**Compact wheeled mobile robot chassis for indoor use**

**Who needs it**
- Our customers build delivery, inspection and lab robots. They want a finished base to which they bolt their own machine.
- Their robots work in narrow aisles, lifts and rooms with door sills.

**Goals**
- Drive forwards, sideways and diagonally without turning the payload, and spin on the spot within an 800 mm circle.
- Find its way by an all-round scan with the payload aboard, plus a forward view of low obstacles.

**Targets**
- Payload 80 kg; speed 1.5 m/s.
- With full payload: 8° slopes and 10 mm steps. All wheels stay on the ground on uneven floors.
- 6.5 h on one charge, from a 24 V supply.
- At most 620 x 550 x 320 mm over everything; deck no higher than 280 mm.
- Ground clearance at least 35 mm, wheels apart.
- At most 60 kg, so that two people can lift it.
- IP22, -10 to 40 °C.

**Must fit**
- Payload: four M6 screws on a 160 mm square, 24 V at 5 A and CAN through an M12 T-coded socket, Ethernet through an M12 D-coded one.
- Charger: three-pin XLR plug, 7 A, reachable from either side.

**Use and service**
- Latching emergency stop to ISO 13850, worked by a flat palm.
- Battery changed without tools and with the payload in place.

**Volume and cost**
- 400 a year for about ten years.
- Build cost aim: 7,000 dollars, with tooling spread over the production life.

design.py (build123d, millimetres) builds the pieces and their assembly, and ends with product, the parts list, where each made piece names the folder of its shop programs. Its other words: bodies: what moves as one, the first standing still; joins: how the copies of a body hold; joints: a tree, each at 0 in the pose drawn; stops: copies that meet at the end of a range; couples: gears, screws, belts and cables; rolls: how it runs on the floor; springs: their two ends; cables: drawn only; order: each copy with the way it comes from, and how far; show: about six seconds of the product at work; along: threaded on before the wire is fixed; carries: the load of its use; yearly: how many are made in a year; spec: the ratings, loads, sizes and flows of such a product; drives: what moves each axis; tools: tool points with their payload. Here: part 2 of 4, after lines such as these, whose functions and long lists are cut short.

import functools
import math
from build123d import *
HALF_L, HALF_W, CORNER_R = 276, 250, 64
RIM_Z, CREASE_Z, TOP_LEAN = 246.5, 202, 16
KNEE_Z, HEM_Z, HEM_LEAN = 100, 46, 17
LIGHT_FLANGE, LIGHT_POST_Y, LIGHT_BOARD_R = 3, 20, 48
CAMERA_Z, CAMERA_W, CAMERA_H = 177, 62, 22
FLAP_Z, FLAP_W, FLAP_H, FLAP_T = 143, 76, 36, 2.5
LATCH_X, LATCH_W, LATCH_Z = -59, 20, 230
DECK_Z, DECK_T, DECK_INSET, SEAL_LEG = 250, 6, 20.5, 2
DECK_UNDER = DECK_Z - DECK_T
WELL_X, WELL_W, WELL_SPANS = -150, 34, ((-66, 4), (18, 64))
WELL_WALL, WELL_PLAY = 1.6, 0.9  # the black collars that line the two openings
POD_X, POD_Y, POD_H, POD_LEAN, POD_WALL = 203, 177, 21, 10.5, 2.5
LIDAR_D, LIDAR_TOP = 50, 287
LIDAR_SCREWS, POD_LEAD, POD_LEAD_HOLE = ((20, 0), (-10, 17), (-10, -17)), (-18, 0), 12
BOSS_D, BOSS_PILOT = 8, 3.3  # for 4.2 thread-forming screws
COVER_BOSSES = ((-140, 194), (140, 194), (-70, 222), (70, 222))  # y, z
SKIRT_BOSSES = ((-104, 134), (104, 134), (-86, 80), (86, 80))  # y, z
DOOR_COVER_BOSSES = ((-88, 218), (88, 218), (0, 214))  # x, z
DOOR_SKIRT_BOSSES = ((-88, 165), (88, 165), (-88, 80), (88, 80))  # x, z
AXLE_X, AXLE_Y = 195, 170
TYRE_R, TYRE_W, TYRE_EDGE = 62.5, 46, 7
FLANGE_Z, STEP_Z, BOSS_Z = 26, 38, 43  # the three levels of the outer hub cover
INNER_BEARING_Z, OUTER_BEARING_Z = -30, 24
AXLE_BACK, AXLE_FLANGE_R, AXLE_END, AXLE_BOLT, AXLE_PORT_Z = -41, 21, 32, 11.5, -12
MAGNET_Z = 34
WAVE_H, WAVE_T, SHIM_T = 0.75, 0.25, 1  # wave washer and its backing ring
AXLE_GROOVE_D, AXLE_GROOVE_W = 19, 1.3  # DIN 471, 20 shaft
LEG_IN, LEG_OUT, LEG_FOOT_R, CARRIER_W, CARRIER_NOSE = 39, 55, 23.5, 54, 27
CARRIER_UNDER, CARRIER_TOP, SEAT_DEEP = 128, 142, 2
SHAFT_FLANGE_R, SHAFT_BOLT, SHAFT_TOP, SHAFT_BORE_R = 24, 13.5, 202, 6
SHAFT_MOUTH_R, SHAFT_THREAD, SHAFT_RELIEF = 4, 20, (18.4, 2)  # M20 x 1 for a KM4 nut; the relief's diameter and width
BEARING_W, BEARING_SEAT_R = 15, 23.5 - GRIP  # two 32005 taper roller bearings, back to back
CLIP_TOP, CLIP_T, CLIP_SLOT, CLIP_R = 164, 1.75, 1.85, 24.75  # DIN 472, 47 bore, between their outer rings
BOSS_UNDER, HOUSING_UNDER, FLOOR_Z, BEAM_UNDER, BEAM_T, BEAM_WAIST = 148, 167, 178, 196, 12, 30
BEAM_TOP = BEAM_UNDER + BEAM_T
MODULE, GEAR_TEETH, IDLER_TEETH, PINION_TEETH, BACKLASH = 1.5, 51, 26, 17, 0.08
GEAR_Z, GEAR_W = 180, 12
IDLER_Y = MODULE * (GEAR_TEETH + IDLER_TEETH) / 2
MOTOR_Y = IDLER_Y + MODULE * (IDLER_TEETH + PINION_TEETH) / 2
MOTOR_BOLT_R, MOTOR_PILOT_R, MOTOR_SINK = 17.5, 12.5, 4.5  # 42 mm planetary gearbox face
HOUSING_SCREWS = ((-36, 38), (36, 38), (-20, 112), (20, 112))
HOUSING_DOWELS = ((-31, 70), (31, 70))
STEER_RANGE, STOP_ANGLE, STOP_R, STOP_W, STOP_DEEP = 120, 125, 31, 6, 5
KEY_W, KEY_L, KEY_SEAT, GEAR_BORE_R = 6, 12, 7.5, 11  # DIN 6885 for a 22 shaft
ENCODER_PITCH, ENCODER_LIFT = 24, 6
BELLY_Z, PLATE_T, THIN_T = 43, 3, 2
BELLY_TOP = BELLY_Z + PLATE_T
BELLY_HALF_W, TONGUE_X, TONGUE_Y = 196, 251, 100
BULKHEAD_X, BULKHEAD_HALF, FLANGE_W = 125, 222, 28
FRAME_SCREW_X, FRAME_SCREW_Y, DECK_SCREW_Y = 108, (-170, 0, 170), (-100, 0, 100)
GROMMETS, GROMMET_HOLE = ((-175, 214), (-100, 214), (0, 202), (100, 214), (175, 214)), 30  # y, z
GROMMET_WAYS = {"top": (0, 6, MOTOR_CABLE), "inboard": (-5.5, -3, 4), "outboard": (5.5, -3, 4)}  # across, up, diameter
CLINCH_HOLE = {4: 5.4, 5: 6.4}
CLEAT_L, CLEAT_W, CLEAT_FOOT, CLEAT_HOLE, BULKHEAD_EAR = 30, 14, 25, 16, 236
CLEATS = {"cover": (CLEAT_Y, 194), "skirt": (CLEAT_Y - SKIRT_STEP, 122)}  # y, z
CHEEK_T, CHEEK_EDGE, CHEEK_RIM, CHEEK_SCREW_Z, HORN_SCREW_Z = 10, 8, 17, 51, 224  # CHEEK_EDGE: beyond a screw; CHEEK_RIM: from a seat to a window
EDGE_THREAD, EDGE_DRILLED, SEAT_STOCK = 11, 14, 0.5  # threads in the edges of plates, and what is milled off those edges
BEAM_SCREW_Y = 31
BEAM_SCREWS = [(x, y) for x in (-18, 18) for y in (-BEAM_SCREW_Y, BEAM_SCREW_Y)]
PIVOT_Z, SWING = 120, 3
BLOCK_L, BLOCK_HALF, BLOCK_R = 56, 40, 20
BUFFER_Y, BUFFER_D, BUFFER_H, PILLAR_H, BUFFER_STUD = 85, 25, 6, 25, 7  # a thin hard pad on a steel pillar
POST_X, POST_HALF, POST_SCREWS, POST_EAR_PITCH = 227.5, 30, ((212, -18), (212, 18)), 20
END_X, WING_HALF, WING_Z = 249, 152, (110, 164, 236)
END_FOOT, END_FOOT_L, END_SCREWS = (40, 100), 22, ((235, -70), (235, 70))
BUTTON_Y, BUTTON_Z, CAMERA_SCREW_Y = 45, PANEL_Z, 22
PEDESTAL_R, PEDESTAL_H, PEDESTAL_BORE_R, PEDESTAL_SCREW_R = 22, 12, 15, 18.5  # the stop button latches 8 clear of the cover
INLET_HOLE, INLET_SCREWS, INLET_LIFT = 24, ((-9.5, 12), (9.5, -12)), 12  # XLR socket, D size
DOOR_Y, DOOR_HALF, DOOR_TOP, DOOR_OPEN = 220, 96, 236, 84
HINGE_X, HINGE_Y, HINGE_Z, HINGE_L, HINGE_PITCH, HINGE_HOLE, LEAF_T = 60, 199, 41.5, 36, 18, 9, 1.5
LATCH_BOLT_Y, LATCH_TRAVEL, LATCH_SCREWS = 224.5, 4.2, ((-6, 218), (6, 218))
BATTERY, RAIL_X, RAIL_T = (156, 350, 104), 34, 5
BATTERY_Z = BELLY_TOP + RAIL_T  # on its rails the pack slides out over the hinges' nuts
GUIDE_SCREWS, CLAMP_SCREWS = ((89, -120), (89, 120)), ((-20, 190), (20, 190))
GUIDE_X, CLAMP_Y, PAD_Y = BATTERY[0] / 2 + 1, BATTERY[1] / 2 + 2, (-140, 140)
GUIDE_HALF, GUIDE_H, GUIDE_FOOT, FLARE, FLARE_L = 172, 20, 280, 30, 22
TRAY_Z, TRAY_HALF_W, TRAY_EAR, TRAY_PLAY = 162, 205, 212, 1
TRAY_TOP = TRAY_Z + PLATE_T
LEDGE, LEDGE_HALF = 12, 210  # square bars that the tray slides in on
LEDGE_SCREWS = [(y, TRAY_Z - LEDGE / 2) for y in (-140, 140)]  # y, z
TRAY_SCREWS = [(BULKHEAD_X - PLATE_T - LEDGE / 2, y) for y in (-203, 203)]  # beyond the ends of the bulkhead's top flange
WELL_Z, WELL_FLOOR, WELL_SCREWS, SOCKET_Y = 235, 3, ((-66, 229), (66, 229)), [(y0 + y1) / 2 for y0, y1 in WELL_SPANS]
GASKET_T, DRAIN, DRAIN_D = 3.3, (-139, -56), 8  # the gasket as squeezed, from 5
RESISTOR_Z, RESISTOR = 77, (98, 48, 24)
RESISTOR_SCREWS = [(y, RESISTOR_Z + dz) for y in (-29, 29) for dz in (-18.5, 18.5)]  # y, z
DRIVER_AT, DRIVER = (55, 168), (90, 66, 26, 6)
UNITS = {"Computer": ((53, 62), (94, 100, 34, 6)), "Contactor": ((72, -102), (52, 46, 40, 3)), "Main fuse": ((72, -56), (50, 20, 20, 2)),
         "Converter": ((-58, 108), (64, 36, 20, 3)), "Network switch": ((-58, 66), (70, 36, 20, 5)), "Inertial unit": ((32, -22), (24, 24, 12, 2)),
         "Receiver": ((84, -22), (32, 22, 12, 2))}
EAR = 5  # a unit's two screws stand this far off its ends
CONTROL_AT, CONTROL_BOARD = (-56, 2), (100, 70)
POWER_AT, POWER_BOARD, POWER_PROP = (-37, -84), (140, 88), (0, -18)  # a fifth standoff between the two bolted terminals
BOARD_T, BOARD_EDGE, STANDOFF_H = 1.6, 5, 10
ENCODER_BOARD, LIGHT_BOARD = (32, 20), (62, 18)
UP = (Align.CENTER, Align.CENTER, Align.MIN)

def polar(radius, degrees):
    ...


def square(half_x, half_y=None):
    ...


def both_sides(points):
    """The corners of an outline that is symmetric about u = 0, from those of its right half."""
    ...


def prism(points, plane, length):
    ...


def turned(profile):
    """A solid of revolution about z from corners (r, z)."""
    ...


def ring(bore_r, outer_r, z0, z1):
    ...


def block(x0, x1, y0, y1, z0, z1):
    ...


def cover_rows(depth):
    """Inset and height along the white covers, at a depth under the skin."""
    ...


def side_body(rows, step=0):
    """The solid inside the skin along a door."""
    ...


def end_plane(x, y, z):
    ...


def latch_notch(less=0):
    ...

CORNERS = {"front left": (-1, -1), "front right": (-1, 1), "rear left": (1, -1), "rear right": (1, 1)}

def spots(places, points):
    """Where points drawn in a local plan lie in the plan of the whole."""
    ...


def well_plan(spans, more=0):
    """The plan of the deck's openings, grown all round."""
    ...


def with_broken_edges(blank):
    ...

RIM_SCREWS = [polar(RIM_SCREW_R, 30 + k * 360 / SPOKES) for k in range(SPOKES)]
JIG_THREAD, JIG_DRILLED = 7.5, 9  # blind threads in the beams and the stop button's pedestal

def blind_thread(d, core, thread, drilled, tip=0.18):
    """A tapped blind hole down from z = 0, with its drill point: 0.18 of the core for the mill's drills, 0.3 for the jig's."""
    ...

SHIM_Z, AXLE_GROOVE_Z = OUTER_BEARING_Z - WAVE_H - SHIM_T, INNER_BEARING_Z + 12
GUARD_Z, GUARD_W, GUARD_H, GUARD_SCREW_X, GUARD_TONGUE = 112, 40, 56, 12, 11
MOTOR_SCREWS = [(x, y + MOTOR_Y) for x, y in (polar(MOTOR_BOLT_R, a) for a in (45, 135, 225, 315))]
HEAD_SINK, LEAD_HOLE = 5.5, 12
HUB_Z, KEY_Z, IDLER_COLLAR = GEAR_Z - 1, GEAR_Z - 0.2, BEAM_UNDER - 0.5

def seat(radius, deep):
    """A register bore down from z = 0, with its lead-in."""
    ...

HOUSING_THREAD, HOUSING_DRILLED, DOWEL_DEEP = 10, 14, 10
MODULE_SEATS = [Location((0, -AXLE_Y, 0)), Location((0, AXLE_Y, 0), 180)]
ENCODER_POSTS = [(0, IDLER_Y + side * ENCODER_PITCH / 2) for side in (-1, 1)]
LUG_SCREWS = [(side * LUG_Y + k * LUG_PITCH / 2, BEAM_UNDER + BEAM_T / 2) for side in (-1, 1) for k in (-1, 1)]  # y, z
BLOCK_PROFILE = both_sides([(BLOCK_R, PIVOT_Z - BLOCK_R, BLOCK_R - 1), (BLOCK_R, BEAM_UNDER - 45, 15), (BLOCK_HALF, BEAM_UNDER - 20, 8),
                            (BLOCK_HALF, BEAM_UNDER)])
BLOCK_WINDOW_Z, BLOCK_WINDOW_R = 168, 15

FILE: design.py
def make_pivot_block():
    with BuildPart() as pivot:
        add(prism(BLOCK_PROFILE, Plane.YZ.offset(-BLOCK_L / 2), BLOCK_L))
        for side in (-1, 1):  # seats of the two bushes
            add(Pos(side * BLOCK_L / 2, 0, PIVOT_Z) * Rot(0, side * 90, 0) * seat(9, BLOCK_L / 2), mode=Mode.SUBTRACT)
        with Locations(Plane.YZ.shift_origin((0, 0, BLOCK_WINDOW_Z))):
            Hole(BLOCK_WINDOW_R)
        add([Pos(x, y, BEAM_UNDER) * blind_thread(5, 4.2, HOUSING_THREAD, HOUSING_DRILLED) for x, y in BEAM_SCREWS], mode=Mode.SUBTRACT)
    return pivot.part


PIN_L, PIN_COLLAR, PIN_STUD, PIN_RELIEF = POST_X - BULKHEAD_X, AXLE_X - BLOCK_L / 2 - 1.2 - BULKHEAD_X, 17.5, (2.5, 4.8)


def swing_pin_blank(relief=True):
    """Clamped between the rear bulkhead (z = 0) and the post; each end has a 12 register and an M10 thread."""
    near, far = PIN_RELIEF
    neck = [(3.9, near), (3.9, far), (5, far)] if relief else [(5, near)]
    stud = [(5.95, 0), (5.95, near), *neck, (5, PIN_STUD - 1), (4, PIN_STUD), (0, PIN_STUD)]
    return turned([*[(r, -z) for r, z in stud[::-1]], (11.5, 0), (12, 0.5), (12, PIN_COLLAR), (7.98, PIN_COLLAR), (7.98, PIN_L - 0.5), (7.48, PIN_L),
                   *[(r, PIN_L + z) for r, z in stud]])


def make_swing_pin():
    return swing_pin_blank()


# ================================================================ Sheet-metal frame
X, Y, Z = Vector(1, 0, 0), Vector(0, 1, 0), Vector(0, 0, 1)
CHEEK_Z = (BELLY_TOP + BEAM_UNDER) / 2
CHEEK_SCREWS = [(y, CHEEK_Z + dz) for y in (-BEAM_SCREW_Y, BEAM_SCREW_Y) for dz in (-CHEEK_SCREW_Z, CHEEK_SCREW_Z)]
HORN_SCREWS = [(y, z) for y in (-BEAM_SCREW_Y, BEAM_SCREW_Y) for z in (CHEEK_Z + CHEEK_SCREW_Z, HORN_SCREW_Z)]
POST_EAR_SCREWS = [(y, PIVOT_Z + dz) for y, dz in square(BEAM_SCREW_Y, POST_EAR_PITCH / 2)]
POST_EAR_Z = [PIVOT_Z + side * (POST_EAR_PITCH / 2 + CHEEK_EDGE) for side in (-1, 1)]
# The M5 threads in a cheek's edges: x, z and the way that the edge faces
CHEEK_THREADS = {"beam": [*[(x - AXLE_X, z, out) for x, y in BEAM_SCREWS if y > 0 for z, out in ((BELLY_TOP, -Z), (BEAM_UNDER, Z))],
                          *[(-BULKHEAD_X, z, X) for y, z in CHEEK_SCREWS if y > 0]],
                 "swing": [*[(x + AXLE_X, BELLY_TOP, -Z) for x, y in BEAM_SCREWS if y > 0], *[(BULKHEAD_X, z, -X) for y, z in HORN_SCREWS if y > 0],
                           *[(POST_X, z, X) for y, z in POST_EAR_SCREWS if y > 0]]}
CHEEK_FACE = Plane.XZ.offset(-CHEEK_T / 2)
HINGE_SCREW_X = [side * HINGE_X + k * HINGE_PITCH / 2 for side in (-1, 1) for k in (-1, 1)]
CLEAT_SCREWS = [(side * (y - CLEAT_HOLE), z) for y, z in CLEATS.values() for side in (-1, 1)]
HALF_TURNS = [Location(), Rot(0, 0, 180)]


def flange(corner, toward, leg, width, length, t):
    """A square bend of inside radius t with its leg. corner: the middle of the outer corner's line; toward: along the web to that corner."""
    with BuildPart() as bend:
        with BuildSketch(Plane(corner, x_dir=toward, z_dir=toward.cross(leg))):
            with BuildLine():
                RadiusArc((-2 * t, 0), (0, 2 * t), -2 * t)
                Polyline((0, 2 * t), (0, length), (-t, length), (-t, 2 * t))
                RadiusArc((-t, 2 * t), (-2 * t, t), t)
                Line((-2 * t, t), (-2 * t, 0))
            make_face()
        extrude(amount=width / 2, both=True)
        fillet(bend.edges().filter_by(Axis((0, 0, 0), toward)).group_by(Axis((0, 0, 0), leg))[-1], 3)
    return bend.part


def holes(plane, t, *patterns):
    """Drills for patterns of (points, diameter) through a wall that lies on the plane."""
    return [Solid.make_cylinder(d / 2, t, plane.shift_origin(plane.from_local_coords(p))) for points, d in patterns for p in points]


def window(plane, t, u0, u1, v0, v1):
    return prism([(u0, v0, 8), (u1, v0, 8), (u1, v1, 8), (u0, v1, 8)], plane, t)


def belly_plate_blank():
    plane = Plane.XY.offset(BELLY_Z)
    half = [(BULKHEAD_X, BELLY_HALF_W, 4), (BULKHEAD_X, TONGUE_Y, 20), (TONGUE_X, TONGUE_Y, 6)]
    with BuildPart() as belly:
        add(prism(both_sides([*[(x, -y, r) for x, y, r in half], *half[::-1]]), plane, PLATE_T))
        clear = spots(HALF_TURNS, [*[(FRAME_SCREW_X, y) for y in FRAME_SCREW_Y], *END_SCREWS, *[(x + AXLE_X, y) for x, y in BEAM_SCREWS]])
        nuts = spots(HALF_TURNS, [*GUIDE_SCREWS, *CLAMP_SCREWS, *[(x, HINGE_Y - HINGE_HOLE) for x in HINGE_SCREW_X]])
        add(holes(plane, PLATE_T, (clear, 5.8), ([DRAIN], DRAIN_D + 3), (nuts, CLINCH_HOLE[4])), mode=Mode.SUBTRACT)
        add([window(plane, PLATE_T, -20, 20, y - 65, y + 65) for y in (-85, 85)], mode=Mode.SUBTRACT)  # air inlets under the battery
    return belly.part


def make_belly_plate():
    return with_broken_edges(belly_plate_blank())


def make_bulkhead():
    t, low, high = PLATE_T, BELLY_TOP + 2 * PLATE_T, DECK_UNDER - 2 * PLATE_T
    web = Plane.YZ.offset(BULKHEAD_X - t)
    ear = [(BULKHEAD_HALF, KNEE_Z, 5), (BULKHEAD_EAR, KNEE_Z + 14, 5), (BULKHEAD_EAR, CREASE_Z, 5), (BULKHEAD_HALF, CREASE_Z + 14, 5)]
    with BuildPart() as bulkhead:
        add(prism(both_sides([(BELLY_HALF_W, low), (BELLY_HALF_W, low + 4, 2), (BULKHEAD_HALF, low + 4, 5), *ear, (BULKHEAD_HALF, high - 4, 5),
                              (BELLY_HALF_W, high - 4, 2), (BELLY_HALF_W, high)]), web, t))
        add([flange((BULKHEAD_X, 0, z), way, -X, 2 * BELLY_HALF_W, FLANGE_W, t) for z, way in ((BELLY_TOP, -Z), (DECK_UNDER, Z))])
        add([*holes(web, t, (GROMMETS, GROMMET_HOLE), ([(0, PIVOT_Z)], 12.1), (sorted({*CHEEK_SCREWS, *HORN_SCREWS}), 5.8),
                    (LUG_SCREWS, 7), ([*WELL_SCREWS, *CLEAT_SCREWS], 5.2), (LEDGE_SCREWS, 5.8), (RESISTOR_SCREWS, CLINCH_HOLE[4])),
             *holes(Plane.XY.offset(BELLY_TOP), t, ([(FRAME_SCREW_X, y) for y in FRAME_SCREW_Y], CLINCH_HOLE[5])),
             *holes(Plane.XY.offset(DECK_UNDER - t), t, ([(FRAME_SCREW_X, y) for y in DECK_SCREW_Y], CLINCH_HOLE[5])),
             *[window(web, t, y - 20, y + 20, 72, 150) for y in (-78, 78)]], mode=Mode.SUBTRACT)
    return bulkhead.part


def cheek(kind, corners, windows):
    """An upright plate along the robot, screwed through its edges, so that no load passes a bent flange."""
    with BuildPart() as plate:
        add(prism(corners, CHEEK_FACE, CHEEK_T))
        add([prism(points, CHEEK_FACE, CHEEK_T) for points in windows], mode=Mode.SUBTRACT)
        add([Plane((x, 0, z), z_dir=out) * blind_thread(5, 4.2, EDGE_THREAD, EDGE_DRILLED, 0.3) for x, z, out in CHEEK_THREADS[kind]],
            mode=Mode.SUBTRACT)
    return plate.part


def make_beam_cheek():
    """Two of these keep the front beam from pitching; a brace runs between the two windows."""
    nose, back, shoulder = -AXLE_X - BEAM_WAIST, -BULKHEAD_X, CHEEK_Z + CHEEK_SCREW_Z + CHEEK_EDGE
    x0, x1, z0, z1 = nose + 12, back - CHEEK_RIM, BELLY_TOP + CHEEK_RIM, BEAM_UNDER - CHEEK_RIM
    return cheek("beam", [(nose, BELLY_TOP, 1), (back, BELLY_TOP, 15), (back, shoulder, 1), (BEAM_WAIST - AXLE_X, BEAM_UNDER, 1), (nose, BEAM_UNDER, 1)],
                 [[(x0, z0, 5), (x1 - 6, z0, 5), (x0, z1 - 10, 5)], [(x1, z1, 5), (x0 + 6, z1, 5), (x1, z0 + 10, 5)]])


def make_swing_cheek():
    """Two of these carry the swing post; the horn rises to the bulkhead between the brake resistor and the swinging beam."""
    back, heel, throat, ear = BULKHEAD_X, AXLE_X - 26, AXLE_X - BEAM_WAIST - 3, POST_EAR_Z[1]
    low, high = CHEEK_Z + CHEEK_SCREW_Z - CHEEK_EDGE, HORN_SCREW_Z + CHEEK_EDGE
    x0, x1, z0, z1 = heel + 11, POST_X - CHEEK_RIM, BELLY_TOP + CHEEK_RIM, ear - 14
    return cheek("swing", [(back, low, 1), (heel, 90, 20), (heel, BELLY_TOP, 1), (POST_X, BELLY_TOP, 1), (POST_X, ear, 1), (throat, ear, 10),
                           (throat, low - 10, 10), (back + CHEEK_RIM, high, 6), (back, high, 1)],
                 [[(x0, z0, 8), (x1, z0, 8), (x1, z1, 8), (x0, z1, 8)]])


def make_swing_post():
    """Its ears are screwed to the two cheeks; it holds the swing pin's far end, and ties the deck down over the buffers."""
    t, web, (foot, ear), wide = PLATE_T, Plane.YZ.offset(POST_X), POST_EAR_Z, BEAM_SCREW_Y + CHEEK_EDGE
    with BuildPart() as post:
        add(prism(both_sides([(wide, foot, 5), (wide, ear, 5), (POST_HALF, ear, 3), (POST_HALF, DECK_UNDER - 2 * t)]), web, t))
        add(flange((POST_X + t, 0, DECK_UNDER), Z, -X, 2 * POST_HALF, FLANGE_W, t))
        add([*holes(web, t, ([(0, PIVOT_Z)], 12.1), (POST_EAR_SCREWS, 5.8)), *holes(Plane.XY, DECK_Z, (POST_SCREWS, CLINCH_HOLE[5])),
             window(web, t, -18, 18, 156, 222)], mode=Mode.SUBTRACT)
    return post.part


def end_plate(*patterns):
    """Backbone of the nose or tail: cover and skirt are screwed to it, and it slides in between belly and deck."""
    t, low, high, (inner, outer) = THIN_T, BELLY_TOP + 2 * THIN_T, DECK_UNDER - 2 * THIN_T, END_FOOT
    web = Plane.YZ.offset(END_X - t)
    half = [(inner, low + 4, 2), (inner, low), (outer, low), (outer, WING_Z[0], 8), (outer + 14, WING_Z[0] + 14, 8), (outer + 14, WING_Z[1], 8),
            (WING_HALF, WING_Z[1] + 20, 6),
            (WING_HALF, CREASE_Z + 6, 6), (outer, WING_Z[2], 2), (outer, high), (inner, high), (inner, WING_Z[2], 2)]
    with BuildPart() as plate:
        add(prism(both_sides(half), web, t))
        add([flange((END_X, side * (inner + outer) / 2, z), way, -X, outer - inner, END_FOOT_L, t) for side in (-1, 1)
             for z, way in ((BELLY_TOP, -Z), (DECK_UNDER, Z))])
        add([*holes(web, t, ([*COVER_BOSSES, *SKIRT_BOSSES], 5.2), *patterns), *holes(Plane.XY, DECK_Z, (END_SCREWS, CLINCH_HOLE[5])),
             *[window(web, t, y - 16, y + 16, 152, 206) for y in (-84, 84)], window(web, t, -66, 66, 70, 112)], mode=Mode.SUBTRACT)
    return plate.part


def make_front_plate():
    return end_plate(([(y, CAMERA_Z) for y in (-CAMERA_SCREW_Y, CAMERA_SCREW_Y)], 3.4), ([(0, CAMERA_Z)], 16))


PEDESTAL_SCREWS = [polar(PEDESTAL_SCREW_R, a) for a in (90, 210, 330)]


def make_rear_plate():
    return end_plate(([(BUTTON_Y, BUTTON_Z)], 16.2), ([(-BUTTON_Y, BUTTON_Z)], 2 * PEDESTAL_BORE_R),
                     ([(y - BUTTON_Y, z + BUTTON_Z) for y, z in PEDESTAL_SCREWS], 3.4))


def stop_pedestal_blank():
    top, roof = PEDESTAL_H, PEDESTAL_H - THIN_T
    return turned([(PEDESTAL_BORE_R, 0), (PEDESTAL_R, 0), (PEDESTAL_R, top - 0.5), (PEDESTAL_R - 0.5, top), (8.1, top), (8.1, roof),
                   (PEDESTAL_BORE_R, roof)])


def make_stop_pedestal():
    """Holds the stop button's whole head clear of the skirt, on the yellow ground of ISO 13850."""
    with BuildPart() as pedestal:
        add(stop_pedestal_blank())
        add([Pos(*p) * Rot(180, 0, 0) * blind_thread(3, 2.5, JIG_THREAD, JIG_DRILLED, 0.3) for p in PEDESTAL_SCREWS], mode=Mode.SUBTRACT)
    return pedestal.part


def make_door_frame():
    t, web = THIN_T, Plane.XZ.offset(DOOR_Y - THIN_T)
    with BuildPart() as frame:
        add(prism(both_sides([(DOOR_HALF, BELLY_Z + 2 * t), (DOOR_HALF, DOOR_TOP, 5)]), web, t))
        add(flange((0, -DOOR_Y, BELLY_Z), -Z, Y, 2 * DOOR_HALF, DOOR_Y - HINGE_Y - 3, t))
        add([*holes(web, t, ([*DOOR_COVER_BOSSES, *DOOR_SKIRT_BOSSES], 5.2), ([(LATCH_X + x, z) for x, z in LATCH_SCREWS], 3.4),
                    ([(0, FLAP_Z)], INLET_HOLE), ([(x, FLAP_Z + z) for x, z in INLET_SCREWS], 3)),  # XLR socket; M3 for its pillars
             *holes(Plane.XY.offset(BELLY_Z), t, ([(x, -HINGE_Y - HINGE_HOLE) for x in HINGE_SCREW_X], CLINCH_HOLE[4])),
             window(web, t, -68, 68, 70, FLAP_Z - 20), window(web, t, -68, 68, FLAP_Z + 20, 200)], mode=Mode.SUBTRACT)
    return frame.part


def angle_bracket(wall, corner, foot, width, length, screws):
    """An upright wall with a foot on the belly plate."""
    with BuildPart() as bracket:
        add([wall, flange(corner, -Z, foot, width, length, THIN_T)])
        add(holes(Plane.XY.offset(BELLY_TOP), THIN_T, (screws, 4.8)), mode=Mode.SUBTRACT)
    return bracket.part


def straight_guide(half):
    wall = block(GUIDE_X, GUIDE_X + THIN_T, -half, half, BELLY_TOP + 2 * THIN_T, BELLY_TOP + GUIDE_H)
    return angle_bracket(wall, (GUIDE_X, 0, BELLY_TOP), X, GUIDE_FOOT, 17, GUIDE_SCREWS)


def make_battery_guide():
    """Both ends flare out to the sills, and gather a pack that comes 11 aside."""
    t = THIN_T
    with BuildPart() as flare:
        with BuildSketch(Plane.XZ.offset(-GUIDE_HALF)) as section:
            with Locations((GUIDE_X, BELLY_TOP + 2 * t)):
                Rectangle(t, GUIDE_H - 2 * t, align=Align.MIN)
        bend = Axis((GUIDE_X + 2 * t, GUIDE_HALF, 0), -Z)
        revolve(axis=bend, revolution_arc=FLARE)
        extrude(section.sketch.rotate(bend, FLARE), FLARE_L, dir=(*polar(1, 90 - FLARE), 0))
    with BuildPart() as guide:
        add([straight_guide(GUIDE_HALF), flare.part, flare.part.mirror(Plane.XZ)])
    return guide.part


def make_battery_clamp():
    corner, half = (0, CLAMP_Y, BELLY_TOP), 32
    wall = prism(both_sides([(half, 2 * THIN_T), (half, 40, 5)]), Plane(corner, x_dir=-X, z_dir=Y), THIN_T)
    return angle_bracket(wall, corner, Y, 2 * half, BELLY_HALF_W - CLAMP_Y, CLAMP_SCREWS)


def make_cover_cleat():
    """Bonded inside the leg of a cover or skirt, and screwed to the bulkhead. The origin is on its outer corner."""
    t = THIN_T
    with BuildPart() as cleat:
        add(prism([(-2 * t, -CLEAT_W / 2), (-2 * t, CLEAT_W / 2), (-CLEAT_FOOT, CLEAT_W / 2, 3), (-CLEAT_FOOT, -CLEAT_W / 2, 3)], Plane.YZ, t))
        add(flange((0, 0, 0), Y, X, CLEAT_W, CLEAT_L, t))
        add(holes(Plane.YZ, t, ([(-CLEAT_HOLE, 0)], CLINCH_HOLE[4])), mode=Mode.SUBTRACT)
    return cleat.part


def board_holes(size, at=(0, 0)):
    return [(at[0] + x, at[1] + y) for x, y in square(size[0] / 2 - BOARD_EDGE, size[1] / 2 - BOARD_EDGE)]


def unit_holes(size, at=(0, 0)):
    return [(at[0] + side * (size[0] / 2 + EAR), at[1]) for side in (-1, 1)]


DRIVERS = {name: (i * DRIVER_AT[0], j * DRIVER_AT[1]) for name, (i, j) in CORNERS.items()}
UNIT_SCREWS = [p for at, size in [*UNITS.values(), *[(at, DRIVER) for at in DRIVERS.values()]] for p in unit_holes(size, at)]
POWER_HOLES = [*board_holes(POWER_BOARD), POWER_PROP]
STANDOFFS = [*board_holes(CONTROL_BOARD, CONTROL_AT), *spots([Pos(*POWER_AT)], POWER_HOLES)]


def make_electronics_tray():
    """Aluminium, so that it spreads the drivers' heat. Its tapered ears lead it in between the bulkheads."""
    t, side, floor = PLATE_T, BULKHEAD_X - PLATE_T - TRAY_PLAY, Plane.XY.offset(TRAY_Z)
    ear = [(side, TRAY_HALF_W), (side - 3, TRAY_EAR, 2), (side - 15, TRAY_EAR, 2), (side - 20, TRAY_HALF_W, 3)]
    with BuildPart() as tray:
        add(prism(both_sides([*[(x, -y, *r) for x, y, *r in ear[::-1]], *ear]), floor, t))
        add(holes(floor, t, (UNIT_SCREWS, CLINCH_HOLE[4]), (STANDOFFS, 4.2), (spots(HALF_TURNS, TRAY_SCREWS), 5.2)), mode=Mode.SUBTRACT)
    return tray.part


def make_tray_ledge():
    wall = BULKHEAD_X - PLATE_T
    with BuildPart() as ledge:
        add(block(wall - LEDGE, wall, -LEDGE_HALF, LEDGE_HALF, TRAY_Z - LEDGE, TRAY_Z))
        add([*holes(Plane.YZ.offset(wall - LEDGE), LEDGE, (LEDGE_SCREWS, 5)), *holes(Plane.XY.offset(TRAY_Z - LEDGE), LEDGE, (TRAY_SCREWS, 4))],
            mode=Mode.SUBTRACT)  # M5 and M4
    return ledge.part


WELL_WHOLE, WELL_BRIM, SPIGOT_L = [(WELL_SPANS[0][0], WELL_SPANS[1][1])], -WELL_X - WELL_W / 2 - BULKHEAD_X, 12


def make_socket_well():
    """A closed cup under the deck's two openings. A gutter under the bridge joins its halves, and a hose drains it through the belly."""
    floor, brim = WELL_Z + WELL_FLOOR, DECK_UNDER - GASKET_T
    with BuildPart() as well:
        for plan, z0, z1, mode in ((well_plan(WELL_WHOLE, WELL_BRIM), WELL_Z, brim, Mode.ADD),
                                   (well_plan(WELL_SPANS, WELL_WALL), brim, DECK_Z - 0.6, Mode.ADD),
                                   (well_plan(WELL_SPANS), floor, DECK_Z, Mode.SUBTRACT)):
            extrude(Pos(0, 0, z0) * plan, z1 - z0, dir=Z, mode=mode)
        add(block(WELL_X - 8, WELL_X + 8, *SOCKET_Y, floor, DECK_UNDER), mode=Mode.SUBTRACT)
        for y, z in WELL_SCREWS:
            add(block(-BULKHEAD_X - 12, -BULKHEAD_X, y - 5, y + 5, z - 5, brim))
        add(Pos(*DRAIN, WELL_Z) * turned([(0, 0), (DRAIN_D / 2, 0), (DRAIN_D / 2, 2 - SPIGOT_L), (DRAIN_D / 2 - 0.5, -SPIGOT_L), (0, -SPIGOT_L)]))
        add([*holes(Plane.XY.offset(WELL_Z - SPIGOT_L), SPIGOT_L + WELL_FLOOR, ([(WELL_X, y) for y in SOCKET_Y], 16.4), ([DRAIN], DRAIN_D - 3)),
             *holes(Plane.YZ.offset(-BULKHEAD_X - 12), 12, (WELL_SCREWS, BOSS_PILOT))], mode=Mode.SUBTRACT)  # M12 sockets with an M16 body
    return well.part


# ================================================================ Circuit boards
# Where the sockets stand on the two large boards.
CONTROL_PLUGS = {"supply": (-34, -28), "stop": (-19, -28), "coil": (-5, -28), "drives": (9, -28), "battery": (29, -28), "payload": (44, -11),
                 "computer": (44, 11), "receiver": (29, 28), **{name: (-32 + 13 * k, 28) for k, name in enumerate(CORNERS)}}
POWER_PLUGS = {"contactor": (0, 0), "minus": (0, -34), "resistor": (60, 13), "feed": (18, 37), "button": (-23, 36), "converter": (-39, 36),
               "control": (-53, 36), "payload": (-56, 22), **{name: (x, -33) for name, x in zip(CORNERS, (-44, -22, 22, 44))}}


def board(size, points, d):
    with BuildPart() as laminate:
        with BuildSketch():
            RectangleRounded(*size, 2)
            with Locations(*points):
                Circle(d / 2, mode=Mode.SUBTRACT)
        extrude(amount=BOARD_T)
    return laminate.part


ENCODER_HOLES, LIGHT_HOLES = [(-ENCODER_PITCH / 2, 0), (ENCODER_PITCH / 2, 0)], [(-LIGHT_POST_Y, 0), (LIGHT_POST_Y, 0)]


def make_control_board():
    return board(CONTROL_BOARD, board_holes(CONTROL_BOARD), 3.2)


def make_power_board():
    return board(POWER_BOARD, POWER_HOLES, 3.2)


def make_encoder_board():
    return board(ENCODER_BOARD, ENCODER_HOLES, 3.2)


def make_light_board():
    return board(LIGHT_BOARD, LIGHT_HOLES, 2.5)


# ================================================================ Bought parts
def screw(d, length, head, key):
    with BuildPart() as bolt:
        add(turned([(0, -length), (0.38 * d, -length), (d / 2, 0.12 * d - length), *head]))
        with BuildSketch(Plane.XY.offset(head[-1][1])):
            RegularPolygon(key / 2, 6, major_radius=False)
        extrude(amount=-0.38 * d, mode=Mode.SUBTRACT)
    return bolt.part


def cap_screw(d, length):
    r, key = {3: (2.75, 2.5), 4: (3.5, 3), 5: (4.25, 4), 6: (5, 5)}[d]
    return screw(d, length, [(d / 2, 0), (r, 0), (r, 0.9 * d), (0.9 * r, d), (0, d)], key)


def button_screw(d, length):
    return screw(d, length, [(d / 2, 0), (0.95 * d, 0), (0.95 * d, 0.08 * d), (0.86 * d, 0.22 * d), (0.42 * d, 0.55 * d), (0, 0.55 * d)], (d + 1) / 2)


def countersunk_screw(d, length):
    return screw(d, length, [(d / 2, -0.62 * d), (1.12 * d, 0), (0, 0)], (d + 1) / 2)


def tapping_screw(d, length):
    return turned([(0, -length), (0.1 * d, -length), (d / 2, 0.8 * d - length), (d / 2, 0), (0.95 * d, 0), (0.95 * d, 0.48 * d), (0.64 * d, 0.83 * d),
                   (0, 0.83 * d)])


def nut(d, flats, height, collar=0):
    with BuildPart() as hexagon:
        with BuildSketch():
            RegularPolygon(flats / 2, 6, major_radius=False)
        extrude(amount=height)
        Cylinder(flats / 2 - 0.5, height + collar, align=UP)
        Hole(d / 2)
    return hexagon.part


def pin(d, length):
    lead = min(0.1 * d, 0.08 * length)
    return turned([(0, 0), (d / 2 - lead, 0), (d / 2, lead), (d / 2, length - lead), (d / 2 - lead, length), (0, length)])


BEARINGS = {6002: (15, 20.4, 32, 9), 6004: (20, 27, 42, 12)}  # bore, inner ring, outside, width


def inner_ring(number):
    bore, shoulder, _, width = BEARINGS[number]
    return turned([(bore / 2, 0, 0.5), (shoulder / 2, 0), (shoulder / 2, width), (bore / 2, width, 0.5)])


def outer_ring(number):
    _, shoulder, outside, width = BEARINGS[number]
    lip, land = shoulder / 2 + 0.05, outside / 2 - 2.5  # balls and seals are drawn as one with this ring
    return turned([(lip, 0.3), (land, 0.3), (land, 0), (outside / 2, 0, 0.5), (outside / 2, width, 0.5), (land, width), (land, width - 0.3),
                   (lip, width - 0.3)])


def make_taper_cup():
    """32005; its back lies on z = 0."""
    return turned([(18.8, 0), (23.5, 0, 0.6), (23.5, 11.5, 0.3), (22, 11.5)])


def make_taper_cone():
    # Rollers, cage and seal are drawn as one with this ring
    return turned([(12.5, 0, 0.3), (15.5, 0), (15.5, 1.15), (19.07, 1.15), (21.95, 11.5), (21.95, 12.5), (23.4, 12.5), (23.4, 13.5), (17.5, 14.5),
                   (17.5, BEARING_W), (12.5, BEARING_W, 0.6)])


def make_shaft_nut():
    with BuildPart() as slotted:
        add(turned([(SHAFT_THREAD / 2, 0), (13, 0), (16, 1.7), (16, 6), (SHAFT_THREAD / 2, 6)]))
        with PolarLocations(16, 4):
            Box(4, 4, 12, mode=Mode.SUBTRACT)
    return slotted.part


def make_thumb_screw():
    return turned([(0, -8), (1.6, -8), (2, -7.6), (2, 0), (4, 0), (4, 6), (8, 6, 0.4), (8, 9.5, 0.4), (0, 9.5)])  # without its knurl


def flanged_bush(bore, length, flange_d):
    return turned([(bore / 2, 1 - length), (bore / 2 + 1, 1 - length), (bore / 2 + 1, 0), (flange_d / 2, 0), (flange_d / 2, 1), (bore / 2, 1, 0.5)])


def bore_circlip(r):
    with BuildPart() as clip:
        with BuildSketch():
            Circle(r)
            with Locations((0, -0.8)):
                Circle(r - 3.6, mode=Mode.SUBTRACT)
            with Locations((0, -r)):
                Rectangle(7.3, 12, mode=Mode.SUBTRACT)
            with Locations((-6.5, 4.15 - r), (6.5, 4.15 - r)):
                Circle(2.7)
                Circle(1.25, mode=Mode.SUBTRACT)
        extrude(amount=CLIP_T)
    return clip.part


def make_shaft_circlip():
    r = AXLE_GROOVE_D / 2
    with BuildPart() as clip:
        with BuildSketch():
            with Locations((0, 0.5)):
                Circle(r + 2.1)
            with Locations((-3.8, -10.9), (3.8, -10.9)):
                Circle(2)
                Circle(1, mode=Mode.SUBTRACT)
            Circle(r, mode=Mode.SUBTRACT)
            with Locations((0, -r)):
                Rectangle(3.7, 10, mode=Mode.SUBTRACT)
        extrude(amount=1.2)
    return clip.part


def make_wave_washer():
    with BuildPart() as washer:  # its three waves are drawn as steps, at the working height
        for k in range(6):
            with BuildSketch(Plane.XY.offset((WAVE_H - WAVE_T) * (k % 2))):
                SlotArc(CenterArc((0, 0), 9.3, 60 * k, 60), 3.4)
            extrude(amount=WAVE_T)
        with PolarLocations(9.3, 6):
            Box(3, WAVE_T, WAVE_H, align=UP)
    return washer.part


def make_key():
    with BuildPart() as key:
        with BuildSketch(Plane.YZ.offset(KEY_SEAT)):
            with Locations((0, KEY_Z + KEY_L / 2)):
                SlotOverall(KEY_L, KEY_W, rotation=90)
        extrude(amount=KEY_W)
    return key.part

def pillar(d, flats, height, stud, tapped):
    """A hexagon spacer with a stud below and a tapped hole above."""
    with BuildPart() as spacer:
        add(nut(d, flats, height))
        add(turned([(0, -stud), (d / 2, -stud), (d / 2, height - tapped), (0, height - tapped)]))
    return spacer.part


def make_buffer():
    return turned([(0, -BUFFER_STUD), (3, -BUFFER_STUD), (3, 0), (BUFFER_D / 2, 0), (BUFFER_D / 2, BUFFER_H), (0, BUFFER_H)])


def clinch_nut(d, outside):
    shank = CLINCH_HOLE[d] / 2
    return turned([(d / 2, -0.9), (shank, -0.9), (shank, 0), (outside / 2, 0), (outside / 2, 2), (d / 2, 2)])


def grommet(hole, panel, flange_t):
    bore, r, lip, top = 0.4 * hole, 0.5 * hole, 0.6 * hole, panel + flange_t
    edge = 0.4 * flange_t
    return turned([(bore, -flange_t, edge), (lip, -flange_t, edge), (lip, 0), (r, 0), (r, panel), (lip, panel), (lip, top, edge), (bore, top, edge)])


def make_split_grommet():
    """Opens to take cables with their plugs on, and grips them once it is in its hole."""
    with BuildPart() as plug:
        add([grommet(GROMMET_HOLE, PLATE_T, 2.2), ring(0, GROMMET_HOLE / 2, -2.2, PLATE_T + 2.2)])
        for across, up, d in GROMMET_WAYS.values():  # the slits are left out
            with Locations((across, up)):
                Hole(d / 2)
    return plug.part


SERVO_LEAD = (27, 0, -85)
SERVO_SHAFT = GEAR_Z + GEAR_W - 0.5 - HOUSING_UNDER


def make_servo_case():
    with BuildPart() as case:
        add(turned([(0, -104), (19, -104, 2), (19, -44), (21, -44), (21, 0), (MOTOR_PILOT_R - 0.02, 0), (MOTOR_PILOT_R - 0.02, 2), (5.03, 2),
                    (5.03, -12), (0, -12)]))
        with BuildSketch(Plane.XY.offset(-44)):
            RectangleRounded(42, 42, 6)
        extrude(amount=-50)
        add(block(20, SERVO_LEAD[0], -9, 9, SERVO_LEAD[2] - 6, SERVO_LEAD[2] + 6))
        with PolarLocations(MOTOR_BOLT_R, 4, 45):
            Hole(2, 8)
    return case.part


def make_servo_shaft():
    shoulder = GEAR_Z - HOUSING_UNDER
    with BuildPart() as shaft:
        add(turned([(0, -12), (5, -12), (5, shoulder), (3.99, shoulder), (3.99, SERVO_SHAFT), (1.5, SERVO_SHAFT), (1.5, SERVO_SHAFT - 9),
                    (0, SERVO_SHAFT - 9)]))
        add(block(3, 5.2, -1.49, 1.49, shoulder + 1, SERVO_SHAFT - 0.5))
    return shaft.part


def make_lidar():
    head, top = LIDAR_D / 2, LIDAR_TOP - DECK_Z
    with BuildPart() as lidar:
        add(turned([(0, 0), (28, 0), (28, 17), (head, 17), (head, top - 5), (head - 0.4, top - 5), (head - 0.4, top - 4.5), (head, top - 4.5),
                    (head, top, 3), (0, top)]))
        with Locations(*LIDAR_SCREWS):
            Hole(1.5, 6)
        add(Pos(*POD_LEAD) * ring(0, POD_LEAD_HOLE / 2 - 0.5, -DECK_T - 2, 0))  # the boot of its lead
    return lidar.part


def make_antenna():
    """Stuck under a blank pod's roof, clear of the metal deck."""
    return block(-6, 6, -20, 20, POD_H - POD_WALL - 1, POD_H - POD_WALL)


COUPLING_X, COUPLING_Y, COUPLINGS = 92, 203, {"Lidar": (11, 56), "Antenna": (8, 26)}  # outer end; diameter and length


def coupling_z(kind):
    return DECK_UNDER - 1 - COUPLINGS[kind][0] / 2


def coupling(kind):
    """A mated plug and socket in a clip that sticks under the deck, just inside a door."""
    d, length = COUPLINGS[kind]
    with BuildPart() as pair:
        with Locations((0, 0, coupling_z(kind))):
            Cylinder(d / 2, length, rotation=(0, 90, 0))
            Box(14, d + 3, d / 2 + 1, align=UP)
    return pair.part


def make_brake_resistor():
    length, width, height = RESISTOR
    with BuildPart() as resistor:
        with Locations(end_plane(BULKHEAD_X, 0, RESISTOR_Z)):
            Box(length, width, PLATE_T, align=UP)
            Box(length, 26, height, align=UP)
        add(holes(Plane.YZ.offset(BULKHEAD_X), PLATE_T, (RESISTOR_SCREWS, 4.5)), mode=Mode.SUBTRACT)
    return resistor.part


def make_well_gasket():
    with BuildPart() as gasket:
        with BuildSketch(Plane.XY.offset(DECK_UNDER)):
            add(well_plan(WELL_WHOLE, WELL_BRIM - 0.5))
            add(well_plan(WELL_WHOLE, WELL_WALL + WELL_PLAY + 0.5), mode=Mode.SUBTRACT)
        extrude(amount=-GASKET_T)
    return gasket.part


def make_camera():
    deep = HALF_L - END_X - 1
    with BuildPart() as camera:
        with BuildSketch():
            SlotOverall(CAMERA_W - 0.8, CAMERA_H - 0.8)
        extrude(amount=deep)
        with BuildSketch(Plane.XY.offset(deep)):  # projector, colour lens and the two infrared lenses
            for x, radius in ((-21, 4), (-9, 3), (7, 2), (19, 5)):
                with Locations((x, 0)):
                    Circle(radius)
        extrude(amount=-1, mode=Mode.SUBTRACT)
        with GridLocations(2 * CAMERA_SCREW_Y, 0, 2, 1):
            Hole(1.5, 5)
    return camera.part


PLUG_H = 8


def unit_plugs(size):
    """Sockets on a boxed unit's top: one row, or two rows of three on the wide ones."""
    x, y, count = size[0] / 2 - 7, size[1] / 2 - 12, size[3]
    return [(i * x, j * y) for j in (-1, 1) for i in (-1, 0, 1)] if count == 6 else [(x * (2 * k / (count - 1) - 1), 0) for k in range(count)]


def boxed_unit(size):
    """A bought electronic unit on a foot plate with two ears, with its plugs in place."""
    length, width, height, _ = size
    with BuildPart() as unit:
        with BuildSketch():
            RectangleRounded(length, width, 3)
        extrude(amount=height)
        with BuildSketch():
            RectangleRounded(length + 2 * EAR + 8, min(width - 6, 30), 3)
            with Locations(*unit_holes(size)):
                Circle(2.25, mode=Mode.SUBTRACT)
        extrude(amount=THIN_T)
        with Locations(*[(x, y, height) for x, y in unit_plugs(size)]):
            Box(8, 14, PLUG_H, align=UP)
        if width > 60:  # cooling fins
            with Locations((0, 0, height)):
                with GridLocations(0, 5, 1, (width - 42) // 5):
                    Box(length, 2.5, 8, mode=Mode.SUBTRACT)
    return unit.part


BATTERY_LEAD, CHARGE_LEAD = (26, -BATTERY[1] / 2 - 9, 104), (-40, -BATTERY[1] / 2 - 9, 138)


def make_battery():
    length, width, height = BATTERY
    with BuildPart() as pack:
        with Locations((0, 0, BATTERY_Z)):
            Box(length, width, height, align=UP)
        fillet(pack.edges().filter_by(Axis.Y), 4)
        x, y, z = CHARGE_LEAD
        add(block(x, x + 24, y - 5, -width / 2, z - 11, z + 11))  # one plug for both charging leads, data and interlock
        x, y, z = BATTERY_LEAD
        add(block(x - 34, x, y - 8, -width / 2, z - 18, z + 18))  # main plug
        add(block(-70, -14, -width / 2 - 24, -width / 2, 104, 114) - block(-64, -20, -width / 2 - 18, -width / 2, 104, 114))  # handle
    return pack.part


def make_battery_rail():
    with BuildPart() as rail:
        Box(20, BATTERY[1] - 10, RAIL_T, align=UP)
        chamfer(rail.edges().filter_by(Axis.X).group_by(Axis.Z)[-1], RAIL_T - 1)
    return rail.part


def make_battery_pad():
    return block(-60, 60, -12, 12, BATTERY_Z + BATTERY[2], TRAY_Z)  # drawn as squeezed, from 10 to 7


def make_clamp_pad():
    return block(-28, 28, BATTERY[1] / 2, CLAMP_Y, BATTERY_Z + 3, BATTERY_Z + 28)  # drawn as squeezed, from 3 to 2


def make_edge_guard():
    """Where the battery's leads climb past the tray."""
    return block(-18, 18, -TRAY_HALF_W - 1.5, 3.5 - TRAY_HALF_W, TRAY_Z - 1.5, TRAY_TOP + 1.5) - block(-20, 20, -TRAY_HALF_W, 0, TRAY_Z, TRAY_TOP)


def hinge_leaf(side):
    """The pin runs along x. side 1 is the leaf under the belly, with the pin and the outer knuckles."""
    spans = ((-HINGE_L / 2, -6.1), (6.1, HINGE_L / 2)) if side > 0 else ((-6, 6),)
    with BuildPart() as leaf:
        with BuildSketch():
            with Locations((0, side * 9.5)):
                RectangleRounded(HINGE_L, 13, 1.5)
            with Locations((-HINGE_PITCH / 2, side * HINGE_HOLE), (HINGE_PITCH / 2, side * HINGE_HOLE)):
                Circle(2.25, mode=Mode.SUBTRACT)
        extrude(amount=LEAF_T)
        for x0, x1 in spans:
            add([Rot(0, 90, 0) * ring(1.3, 2.5, x0, x1), block(x0, x1, *sorted((side * 1.5, side * 4)), 0, LEAF_T)])
        if side > 0:
            add([Rot(0, 90, 0) * ring(1, 2, x0, x1) for x0, x1 in spans])
            Cylinder(1.25, HINGE_L, rotation=(0, 90, 0))
    return leaf.part


SPRING_Z, SPRING_L, THUMB_Z = 222, 13, (239, 242.5)


def make_latch_body():
    with BuildPart() as body:
        add(latch_notch(0.3) & side_body(cover_rows(0)))
        add([block(-100, 0, -260, 0, RIM_Z - 0.5, 300), block(-100, 0, DECK_INSET - SEAL_LEG - 0.2 - HALF_W, 0, DECK_UNDER - 0.4, 300)],
            mode=Mode.SUBTRACT)
        add(block(LATCH_X - 9, LATCH_X + 9, -DOOR_Y - 9, -DOOR_Y, 213, LATCH_Z + 4))
        add([Pos(LATCH_X, -LATCH_BOLT_Y, SPRING_Z) * Solid.make_cylinder(2.1, 30),
             block(LATCH_X - 6.2, LATCH_X + 6.2, -260, 2.2 - LATCH_BOLT_Y, THUMB_Z[0] - LATCH_TRAVEL, THUMB_Z[1]),
             *holes(Plane.XZ.offset(DOOR_Y), 6, ([(LATCH_X + x, z) for x, z in LATCH_SCREWS], 3))], mode=Mode.SUBTRACT)
    return body.part


def make_latch_bolt():
    foot, tip = SPRING_Z + SPRING_L, DECK_UNDER + 2.8
    with BuildPart() as bolt:
        add(Pos(LATCH_X, -LATCH_BOLT_Y, foot) * Solid.make_cylinder(2, tip - foot))
        add(block(LATCH_X - 6, LATCH_X + 6, -260, -LATCH_BOLT_Y, *THUMB_Z) & side_body(cover_rows(-1)))
        add(block(LATCH_X - 1.5, LATCH_X + 1.5, -260, -LATCH_BOLT_Y, *THUMB_Z) - side_body(cover_rows(1)), mode=Mode.SUBTRACT)  # parts two grips
        add(prism([(-LATCH_BOLT_Y - 1, tip), (3 - LATCH_BOLT_Y, tip - 4), (3 - LATCH_BOLT_Y, tip)], Plane.YZ.offset(LATCH_X - 3), 6),
            mode=Mode.SUBTRACT)  # lead-in, so that the door slams shut
    return bolt.part


def make_stop_body():
    return turned([(0, -9.5), (8, -9.5), (8, 0), (10, 0), (10, 5, 1.2), (6.7, 5), (6.7, 0), (0, 0)])


def make_stop_head():
    return turned([(0, 4), (6.6, 4), (6.6, 13), (15, 13, 1.5), (15, 27, 7), (0, 27)])


def make_stop_contacts():
    with BuildPart() as contacts:
        add([block(-10, 10, -10, 10, -15.5, -9.5), block(-8.7, 8.7, -8.9, 8.9, -28, -15.5)])
    return contacts.part


def make_power_button():
    return turned([(0, -28), (7, -28), (7, -16), (8, -16), (8, 0), (9, 0), (9, 1), (8, 2), (6.3, 2), (6.3, 1), (6, 1), (6, 3, 0.5), (0, 3)])


def deck_socket(coding):
    """Sealed M12 socket with female contacts, pushed through its panel from behind. coding: where its keyways lie."""
    with BuildPart() as shell:
        add(turned([(0, -13), (4, -13), (4, -9), (7, -9), (7, -3), (10, -3), (10, 0), (8, 0), (8, 10), (6, 10), (6, 1), (4.2, 1), (4.2, 9), (0, 9)]))
        with Locations((0, 0, 2)):
            with PolarLocations(2.75, 4, 45):
                Cylinder(0.6, 7, align=UP, mode=Mode.SUBTRACT)
            with Locations(*[polar(4.2, a) for a in coding]):
                Cylinder(0.5, 7, align=UP, mode=Mode.SUBTRACT)
    return shell.part


def make_charging_socket():
    """The charger's plug only pushes in, and its body stands out of the port; the third pin tells the pack that it is there."""
    with BuildPart() as shell:
        with BuildSketch():
            RectangleRounded(26, 31, 3.5)
            with Locations(*INLET_SCREWS):
                Circle(1.7, mode=Mode.SUBTRACT)
        extrude(amount=THIN_T)
        add(turned([(0, 0), (INLET_HOLE / 2 - 0.5, 0), (INLET_HOLE / 2 - 0.5, -20), (0, -20)]))
        add(ring(7.9, 9.7, -12, THIN_T), mode=Mode.SUBTRACT)
        with Locations(*[(*polar(4, a), -12) for a in (0, 180, 270)]):
            Cylinder(1.3, 12 + THIN_T, align=UP, mode=Mode.SUBTRACT)
    return shell.part


def make_socket_cap():
    return turned([(4.6, 5), (6.15, 5), (6.15, 10), (7, 10), (7, 14.5, 1), (0, 14.5), (0, 10), (4.6, 10)])


# ================================================================ Places, bodies, joins and order of assembly
PLACES, BODIES, JOINS, GROUPS = {}, {"frame": []}, [], []
JOINTS, COUPLES, DRIVES, STOPS, SPRINGS, TYRES = [], [], [], [], [], []
FLIP = Rot(180, 0, 0)


def copy_of(piece, place, body="frame"):
    """Notes one more copy of a piece, and gives its name."""
    PLACES.setdefault(piece, []).append(place)
    BODIES.setdefault(body, []).append(name := f"{piece}-{len(PLACES[piece])}")
    return name


def pattern(piece, place, points, body="frame", turn=Location()):
    return [copy_of(piece, place * Pos(*p) * turn, body) for p in points]


def placed(piece, shape):
    return [place * shape for place in PLACES[piece]]


def facing(direction):
    return Plane((0, 0, 0), z_dir=direction).location


def point(place, *at):
    return [round(v, 3) for v in (place * Pos(*at)).position]


def way(place, direction):
    return [round(v, 4) for v in (place * Pos(direction)).position - place.position]


def put(copies, direction=None, travel=40):
    step = {"put": [copies] if isinstance(copies, str) else copies}
    return step if direction is None else {**step, "from": list(direction), "travel": travel}


def group(name, *steps):
    GROUPS.append({"group": name, "steps": list(steps)})
    return "@" + name


def join(how, base, *others):
    JOINS.extend([other, base, how] for other in others)


def hinge(name, on, at, axis, **more):
    JOINTS.append({"name": name, "type": "hinge", "on": on, "moves": name, "at": at, "axis": list(axis), **more})


def bearing(number, place, shaft, shaft_body, housing, housing_body, slides=False):
    rings = [copy_of(f"Bearing {number} inner ring", place, shaft_body), copy_of(f"Bearing {number} outer ring", place, housing_body)]
    if not slides:
        join("press", shaft, rings[0])
    join("press", housing, rings[1])
    return rings


def with_nuts(piece, place, *rows, body="frame"):
    """A sheet piece and its group with the clinch nuts, which go in before coating. rows: thread, the side that they stand on, points."""
    sheet = copy_of(piece, place, body)
    steps = [put(sheet)]
    for d, side, points in rows:
        nuts = pattern("Clinch nut" if d == 5 else "Clinch nut M4", place, points, body, facing(side))
        join("press", sheet, *nuts)  # clinched: the sheet flows into an undercut of the shank
        steps.append(put(nuts, way(place, side), 8))
    return sheet, group(f"{sheet} with nuts", *steps)


def module_place(corner):
    i, j = CORNERS[corner]
    return Pos(i * AXLE_X, 0, 0) * MODULE_SEATS[j > 0]


def wheel_place(corner):
    return module_place(corner) * Pos(0, 0, TYRE_R) * Rot(90, 0, 0)


def hub_motor(corner):
    at, steer, wheel = wheel_place(corner), f"{corner} steering", f"{corner} wheel"
    outside, inside = way(at, Z), way(at, -Z)
    axle, encoder, *stator = (copy_of(piece, at, steer)
                              for piece in ("Wheel axle", "Wheel encoder", "Hub motor stator", "Hub motor windings", "Hall board"))
    rim, tyre, magnets, inner, outer, plug = (copy_of(piece, at, wheel)
                                              for piece in ("Rim", "Tyre", "Hub motor rotor magnets", "Inner hub cover", "Outer hub cover",
                                                            "Magnet plug"))
    magnet = copy_of("Encoder magnet", at * Pos(0, 0, MAGNET_Z), wheel)
    clip, bore_clip = copy_of("Shaft circlip", at * Pos(0, 0, AXLE_GROOVE_Z), steer), copy_of("Hub circlip", at * Pos(0, 0, AXLE_GROOVE_Z), wheel)
    socket, sleeve = copy_of("Wheel socket", at, steer), copy_of("Lead sleeve", at * Pos(0, 0, AXLE_PORT_Z) * facing(X), steer)
    join("snap", axle, clip)
    join("snap", inner, bore_clip)
    join("press", axle, stator[0])  # on the knurl
    join("glue", outer, plug)
    join("overmould", rim, tyre)
    join("glue", plug, magnet)
    join("glue", axle, encoder, socket, sleeve)
    join("glue", rim, magnets)
    hinge(wheel, steer, point(at, 0, 0, 0), -Y)
    DRIVES.append({"joint": wheel, "by": [stator[0], magnets], "rated": 5, "peak": 10, "speed": 1375})
    TYRES.append([wheel, tyre])
    # Both bearings have C3 clearance, and their outer rings go in with retaining compound
    inner_end = group(f"{corner} inner cover", put(inner), put(bearing(6004, at * Pos(0, 0, INNER_BEARING_Z), axle, steer, inner, wheel), outside),
                      put(bore_clip, outside))
    outer_end = group(f"{corner} outer cover", put(outer), put(plug, inside), put(magnet, inside),
                      put(bearing(6002, at * Pos(0, 0, OUTER_BEARING_Z), axle, steer, outer, wheel, slides=True), inside))
    rotor = group(f"{corner} rotor", put(rim), put(tyre, outside, 60), put(magnets, inside, 60))
    heads = [(x, y, FLANGE_Z) for x, y in RIM_SCREWS]
    return group(f"{corner} hub motor", put(axle), put(inner_end, outside, 80), put(clip, outside, 60), put(sleeve, way(at, X), 7),
                 put(stator, outside, 70), put(encoder, outside), put(socket, inside),
                 put(copy_of("Shim ring", at * Pos(0, 0, SHIM_Z), steer), outside),
                 put(copy_of("Wave washer", at * Pos(0, 0, SHIM_Z + SHIM_T), steer), outside),
                 put(rotor, outside, 80), put(outer_end, outside),
                 put(pattern("Hub screw, thread lock", at, heads, wheel), outside),
                 put(pattern("Hub screw, thread lock", at * FLIP, heads, wheel), inside))


def leg_steps(corner):
    """The leg's cable is laid in the open groove before the carrier is screwed on; the wheel comes off with its plug and four screws."""
    at, steer = module_place(corner), f"{corner} steering"
    back = way(at, Y)
    return [put(copy_of("Wheel carrier", at, steer), -Z),
            put(pattern("Cap screw M5x12, thread lock", at, [(x, y, CARRIER_UNDER + HEAD_SINK) for x, y in square(SHAFT_BOLT)], steer, FLIP),
                -Z, 110),
            put(hub_motor(corner), way(at, -Y), 90),
            put(pattern("Axle screw, thread lock", at, [(x, LEG_OUT, TYRE_R + z) for x, z in square(AXLE_BOLT)], steer, facing(Y)), back),
            put(copy_of("Wheel plug", wheel_place(corner), steer), back),
            put(copy_of("Cable guard", at * Pos(0, LEG_OUT, GUARD_Z) * Rot(-90, 0, 0), steer), back),
            put(pattern("Button screw M4x8, nylon patch", at, [(x, LEG_OUT + THIN_T, GUARD_Z) for x in (-GUARD_SCREW_X, GUARD_SCREW_X)],
                        steer, facing(Y)), back)]


def steering_module(corner, base):
    """The pinion's hinge is the output of the servo's gearbox; the gears add 3 : 1 to its 16 : 1."""
    at, (i, j) = module_place(corner), CORNERS[corner]
    steer, idling, driving = (f"{corner} {name}" for name in ("steering", "idler", "pinion"))
    idler_at, motor_at, top = at * Pos(0, IDLER_Y, 0), at * Pos(0, MOTOR_Y, 0), GEAR_Z + GEAR_W
    shaft, leg = copy_of("Steering shaft", at * Rot(0, 0, 90), steer), leg_steps(corner)
    housing = copy_of("Steering housing", at, base)
    under_clip = at * Pos(0, 0, CLIP_TOP - CLIP_T)
    clip, liner = copy_of("Circlip", under_clip, base), copy_of("Cable bush", at * Pos(0, 0, SHAFT_TOP), steer)
    lower, upper = (bearing(32005, place, shaft, steer, housing, base) for place in (under_clip * FLIP, at * Pos(0, 0, CLIP_TOP)))
    pins = [copy_of("Idler pin", idler_at * Pos(0, 0, HOUSING_UNDER), base),
            *pattern("Dowel pin", at, [(x, y, BEAM_UNDER - 8) for x, y in HOUSING_DOWELS], base)]
    servo = [copy_of("Steering servo case", motor_at * Location((0, 0, HOUSING_UNDER), 180 * (i != j)), base),
             copy_of("Steering servo shaft", motor_at * Location((0, 0, HOUSING_UNDER), -90), driving)]
    wheel, key = (copy_of(piece, at * Rot(0, 0, 90), steer) for piece in ("Steering gear", "Key"))
    stop = copy_of("Dowel pin", at * Pos(0, -STOP_R, FLOOR_Z - STOP_DEEP + 1), steer)
    idler = copy_of("Idler gear", idler_at * Rot(0, 0, 90 + 180 / IDLER_TEETH), idling)
    bush = copy_of("Idler bush", idler_at * Pos(0, 0, FLOOR_Z + 1) * FLIP, idling)
    magnet = copy_of("Encoder magnet", idler_at * Pos(0, 0, BEAM_TOP), idling)
    carrier = copy_of("Magnet carrier", idler_at, idling)
    pinion = copy_of("Pinion", motor_at * Rot(0, 0, -90), driving)
    join("snap", housing, clip)
    join("press", shaft, liner)
    join("press", housing, *pins)
    join("press", wheel, stop)
    join("press", idler, bush)  # sold oversize for an H7 bore and drawn as fitted
    join("glue", idler, carrier)
    join("glue", carrier, magnet)
    hinge(steer, base, point(at, 0, 0, CLIP_TOP), Z, range=[-STEER_RANGE, STEER_RANGE])  # the stop pin meets 6 degrees further on
    hinge(idling, base, point(idler_at, 0, 0, GEAR_Z), Z)
    hinge(driving, base, point(motor_at, 0, 0, HOUSING_UNDER), Z)
    COUPLES.extend([{"follows": idling, "drive": steer, "ratio": -GEAR_TEETH / IDLER_TEETH, "between": [idler, wheel]},
                    {"follows": driving, "drive": idling, "ratio": -IDLER_TEETH / PINION_TEETH, "between": [pinion, idler]}])
    DRIVES.append({"joint": steer, "by": servo, "rated": 7, "peak": 15, "speed": 180})
    # The bearings are pressed on while the shaft's bare flange can stand on an anvil; the servo follows the leg, whose screws it covers
    return group(f"{corner} module", put(housing), put(clip, Z), put(lower, -Z), put(pins, Z), put(shaft, -Z, 70),
                 put(copy_of("Bearing spacer", under_clip, steer), Z, 60), put(upper, Z, 60), {"put": [key], "path": [way(at, 8 * Y), [0, 0, 40]]},
                 put(group(f"{corner} gear", put(wheel), put(stop, -Z)), Z), put(copy_of("Shaft washer", at * Pos(0, 0, top), steer), Z),
                 put(copy_of("Shaft nut, thread lock", at * Pos(0, 0, top + 2), steer), Z), put(liner, Z), *leg, put(servo, -Z, 140),
                 put(pattern("Servo screw, thread lock", at, [(x, y, FLOOR_Z - MOTOR_SINK) for x, y in MOTOR_SCREWS], base), Z),
                 put(pinion, Z), put(copy_of("Pinion washer", motor_at * Pos(0, 0, top), driving), Z),
                 put(copy_of("Pinion screw, thread lock", motor_at * Pos(0, 0, top + 0.8), driving), Z),
                 put(group(f"{corner} idler", put(idler), put(bush, -Z), put(carrier, Z), put(magnet, Z)), Z))


def encoder_place(corner):
    """The board's -y edge, with its socket, faces the bulkhead."""
    i, j = CORNERS[corner]
    return Location((i * AXLE_X, j * (AXLE_Y - IDLER_Y), BEAM_TOP + ENCODER_LIFT), -90 * i)


def axle_steps(end, base):
    """A beam with its two modules and their encoder boards."""
    steps = [put(copy_of("Front axle beam" if end == "front" else "Axle beam", Pos(CORNERS[f"{end} left"][0] * AXLE_X, 0, 0), base))]
    for corner in (f"{end} left", f"{end} right"):
        at, board_at = module_place(corner), encoder_place(corner)
        steps += [put(steering_module(corner, base), -Z, 220),
                  put(pattern("Cap screw M5x20, thread lock", at, [(x, y, BEAM_TOP) for x, y in HOUSING_SCREWS], base), Z),
                  put(pattern("Encoder standoff", at, [(x, y, BEAM_TOP) for x, y in ENCODER_POSTS], base), Z),
                  put(copy_of("Encoder board", board_at, base), Z),
                  put(pattern("Button screw M3x5, thread lock", board_at, [(x, y, BOARD_T) for x, y in ENCODER_HOLES], base), Z)]
    return steps


def belly_screws(place, points, length=10):
    return put(pattern(f"Button screw M5x{length}, thread lock", place, [(x, y, BELLY_Z) for x, y in points], turn=FLIP), -Z, 60)
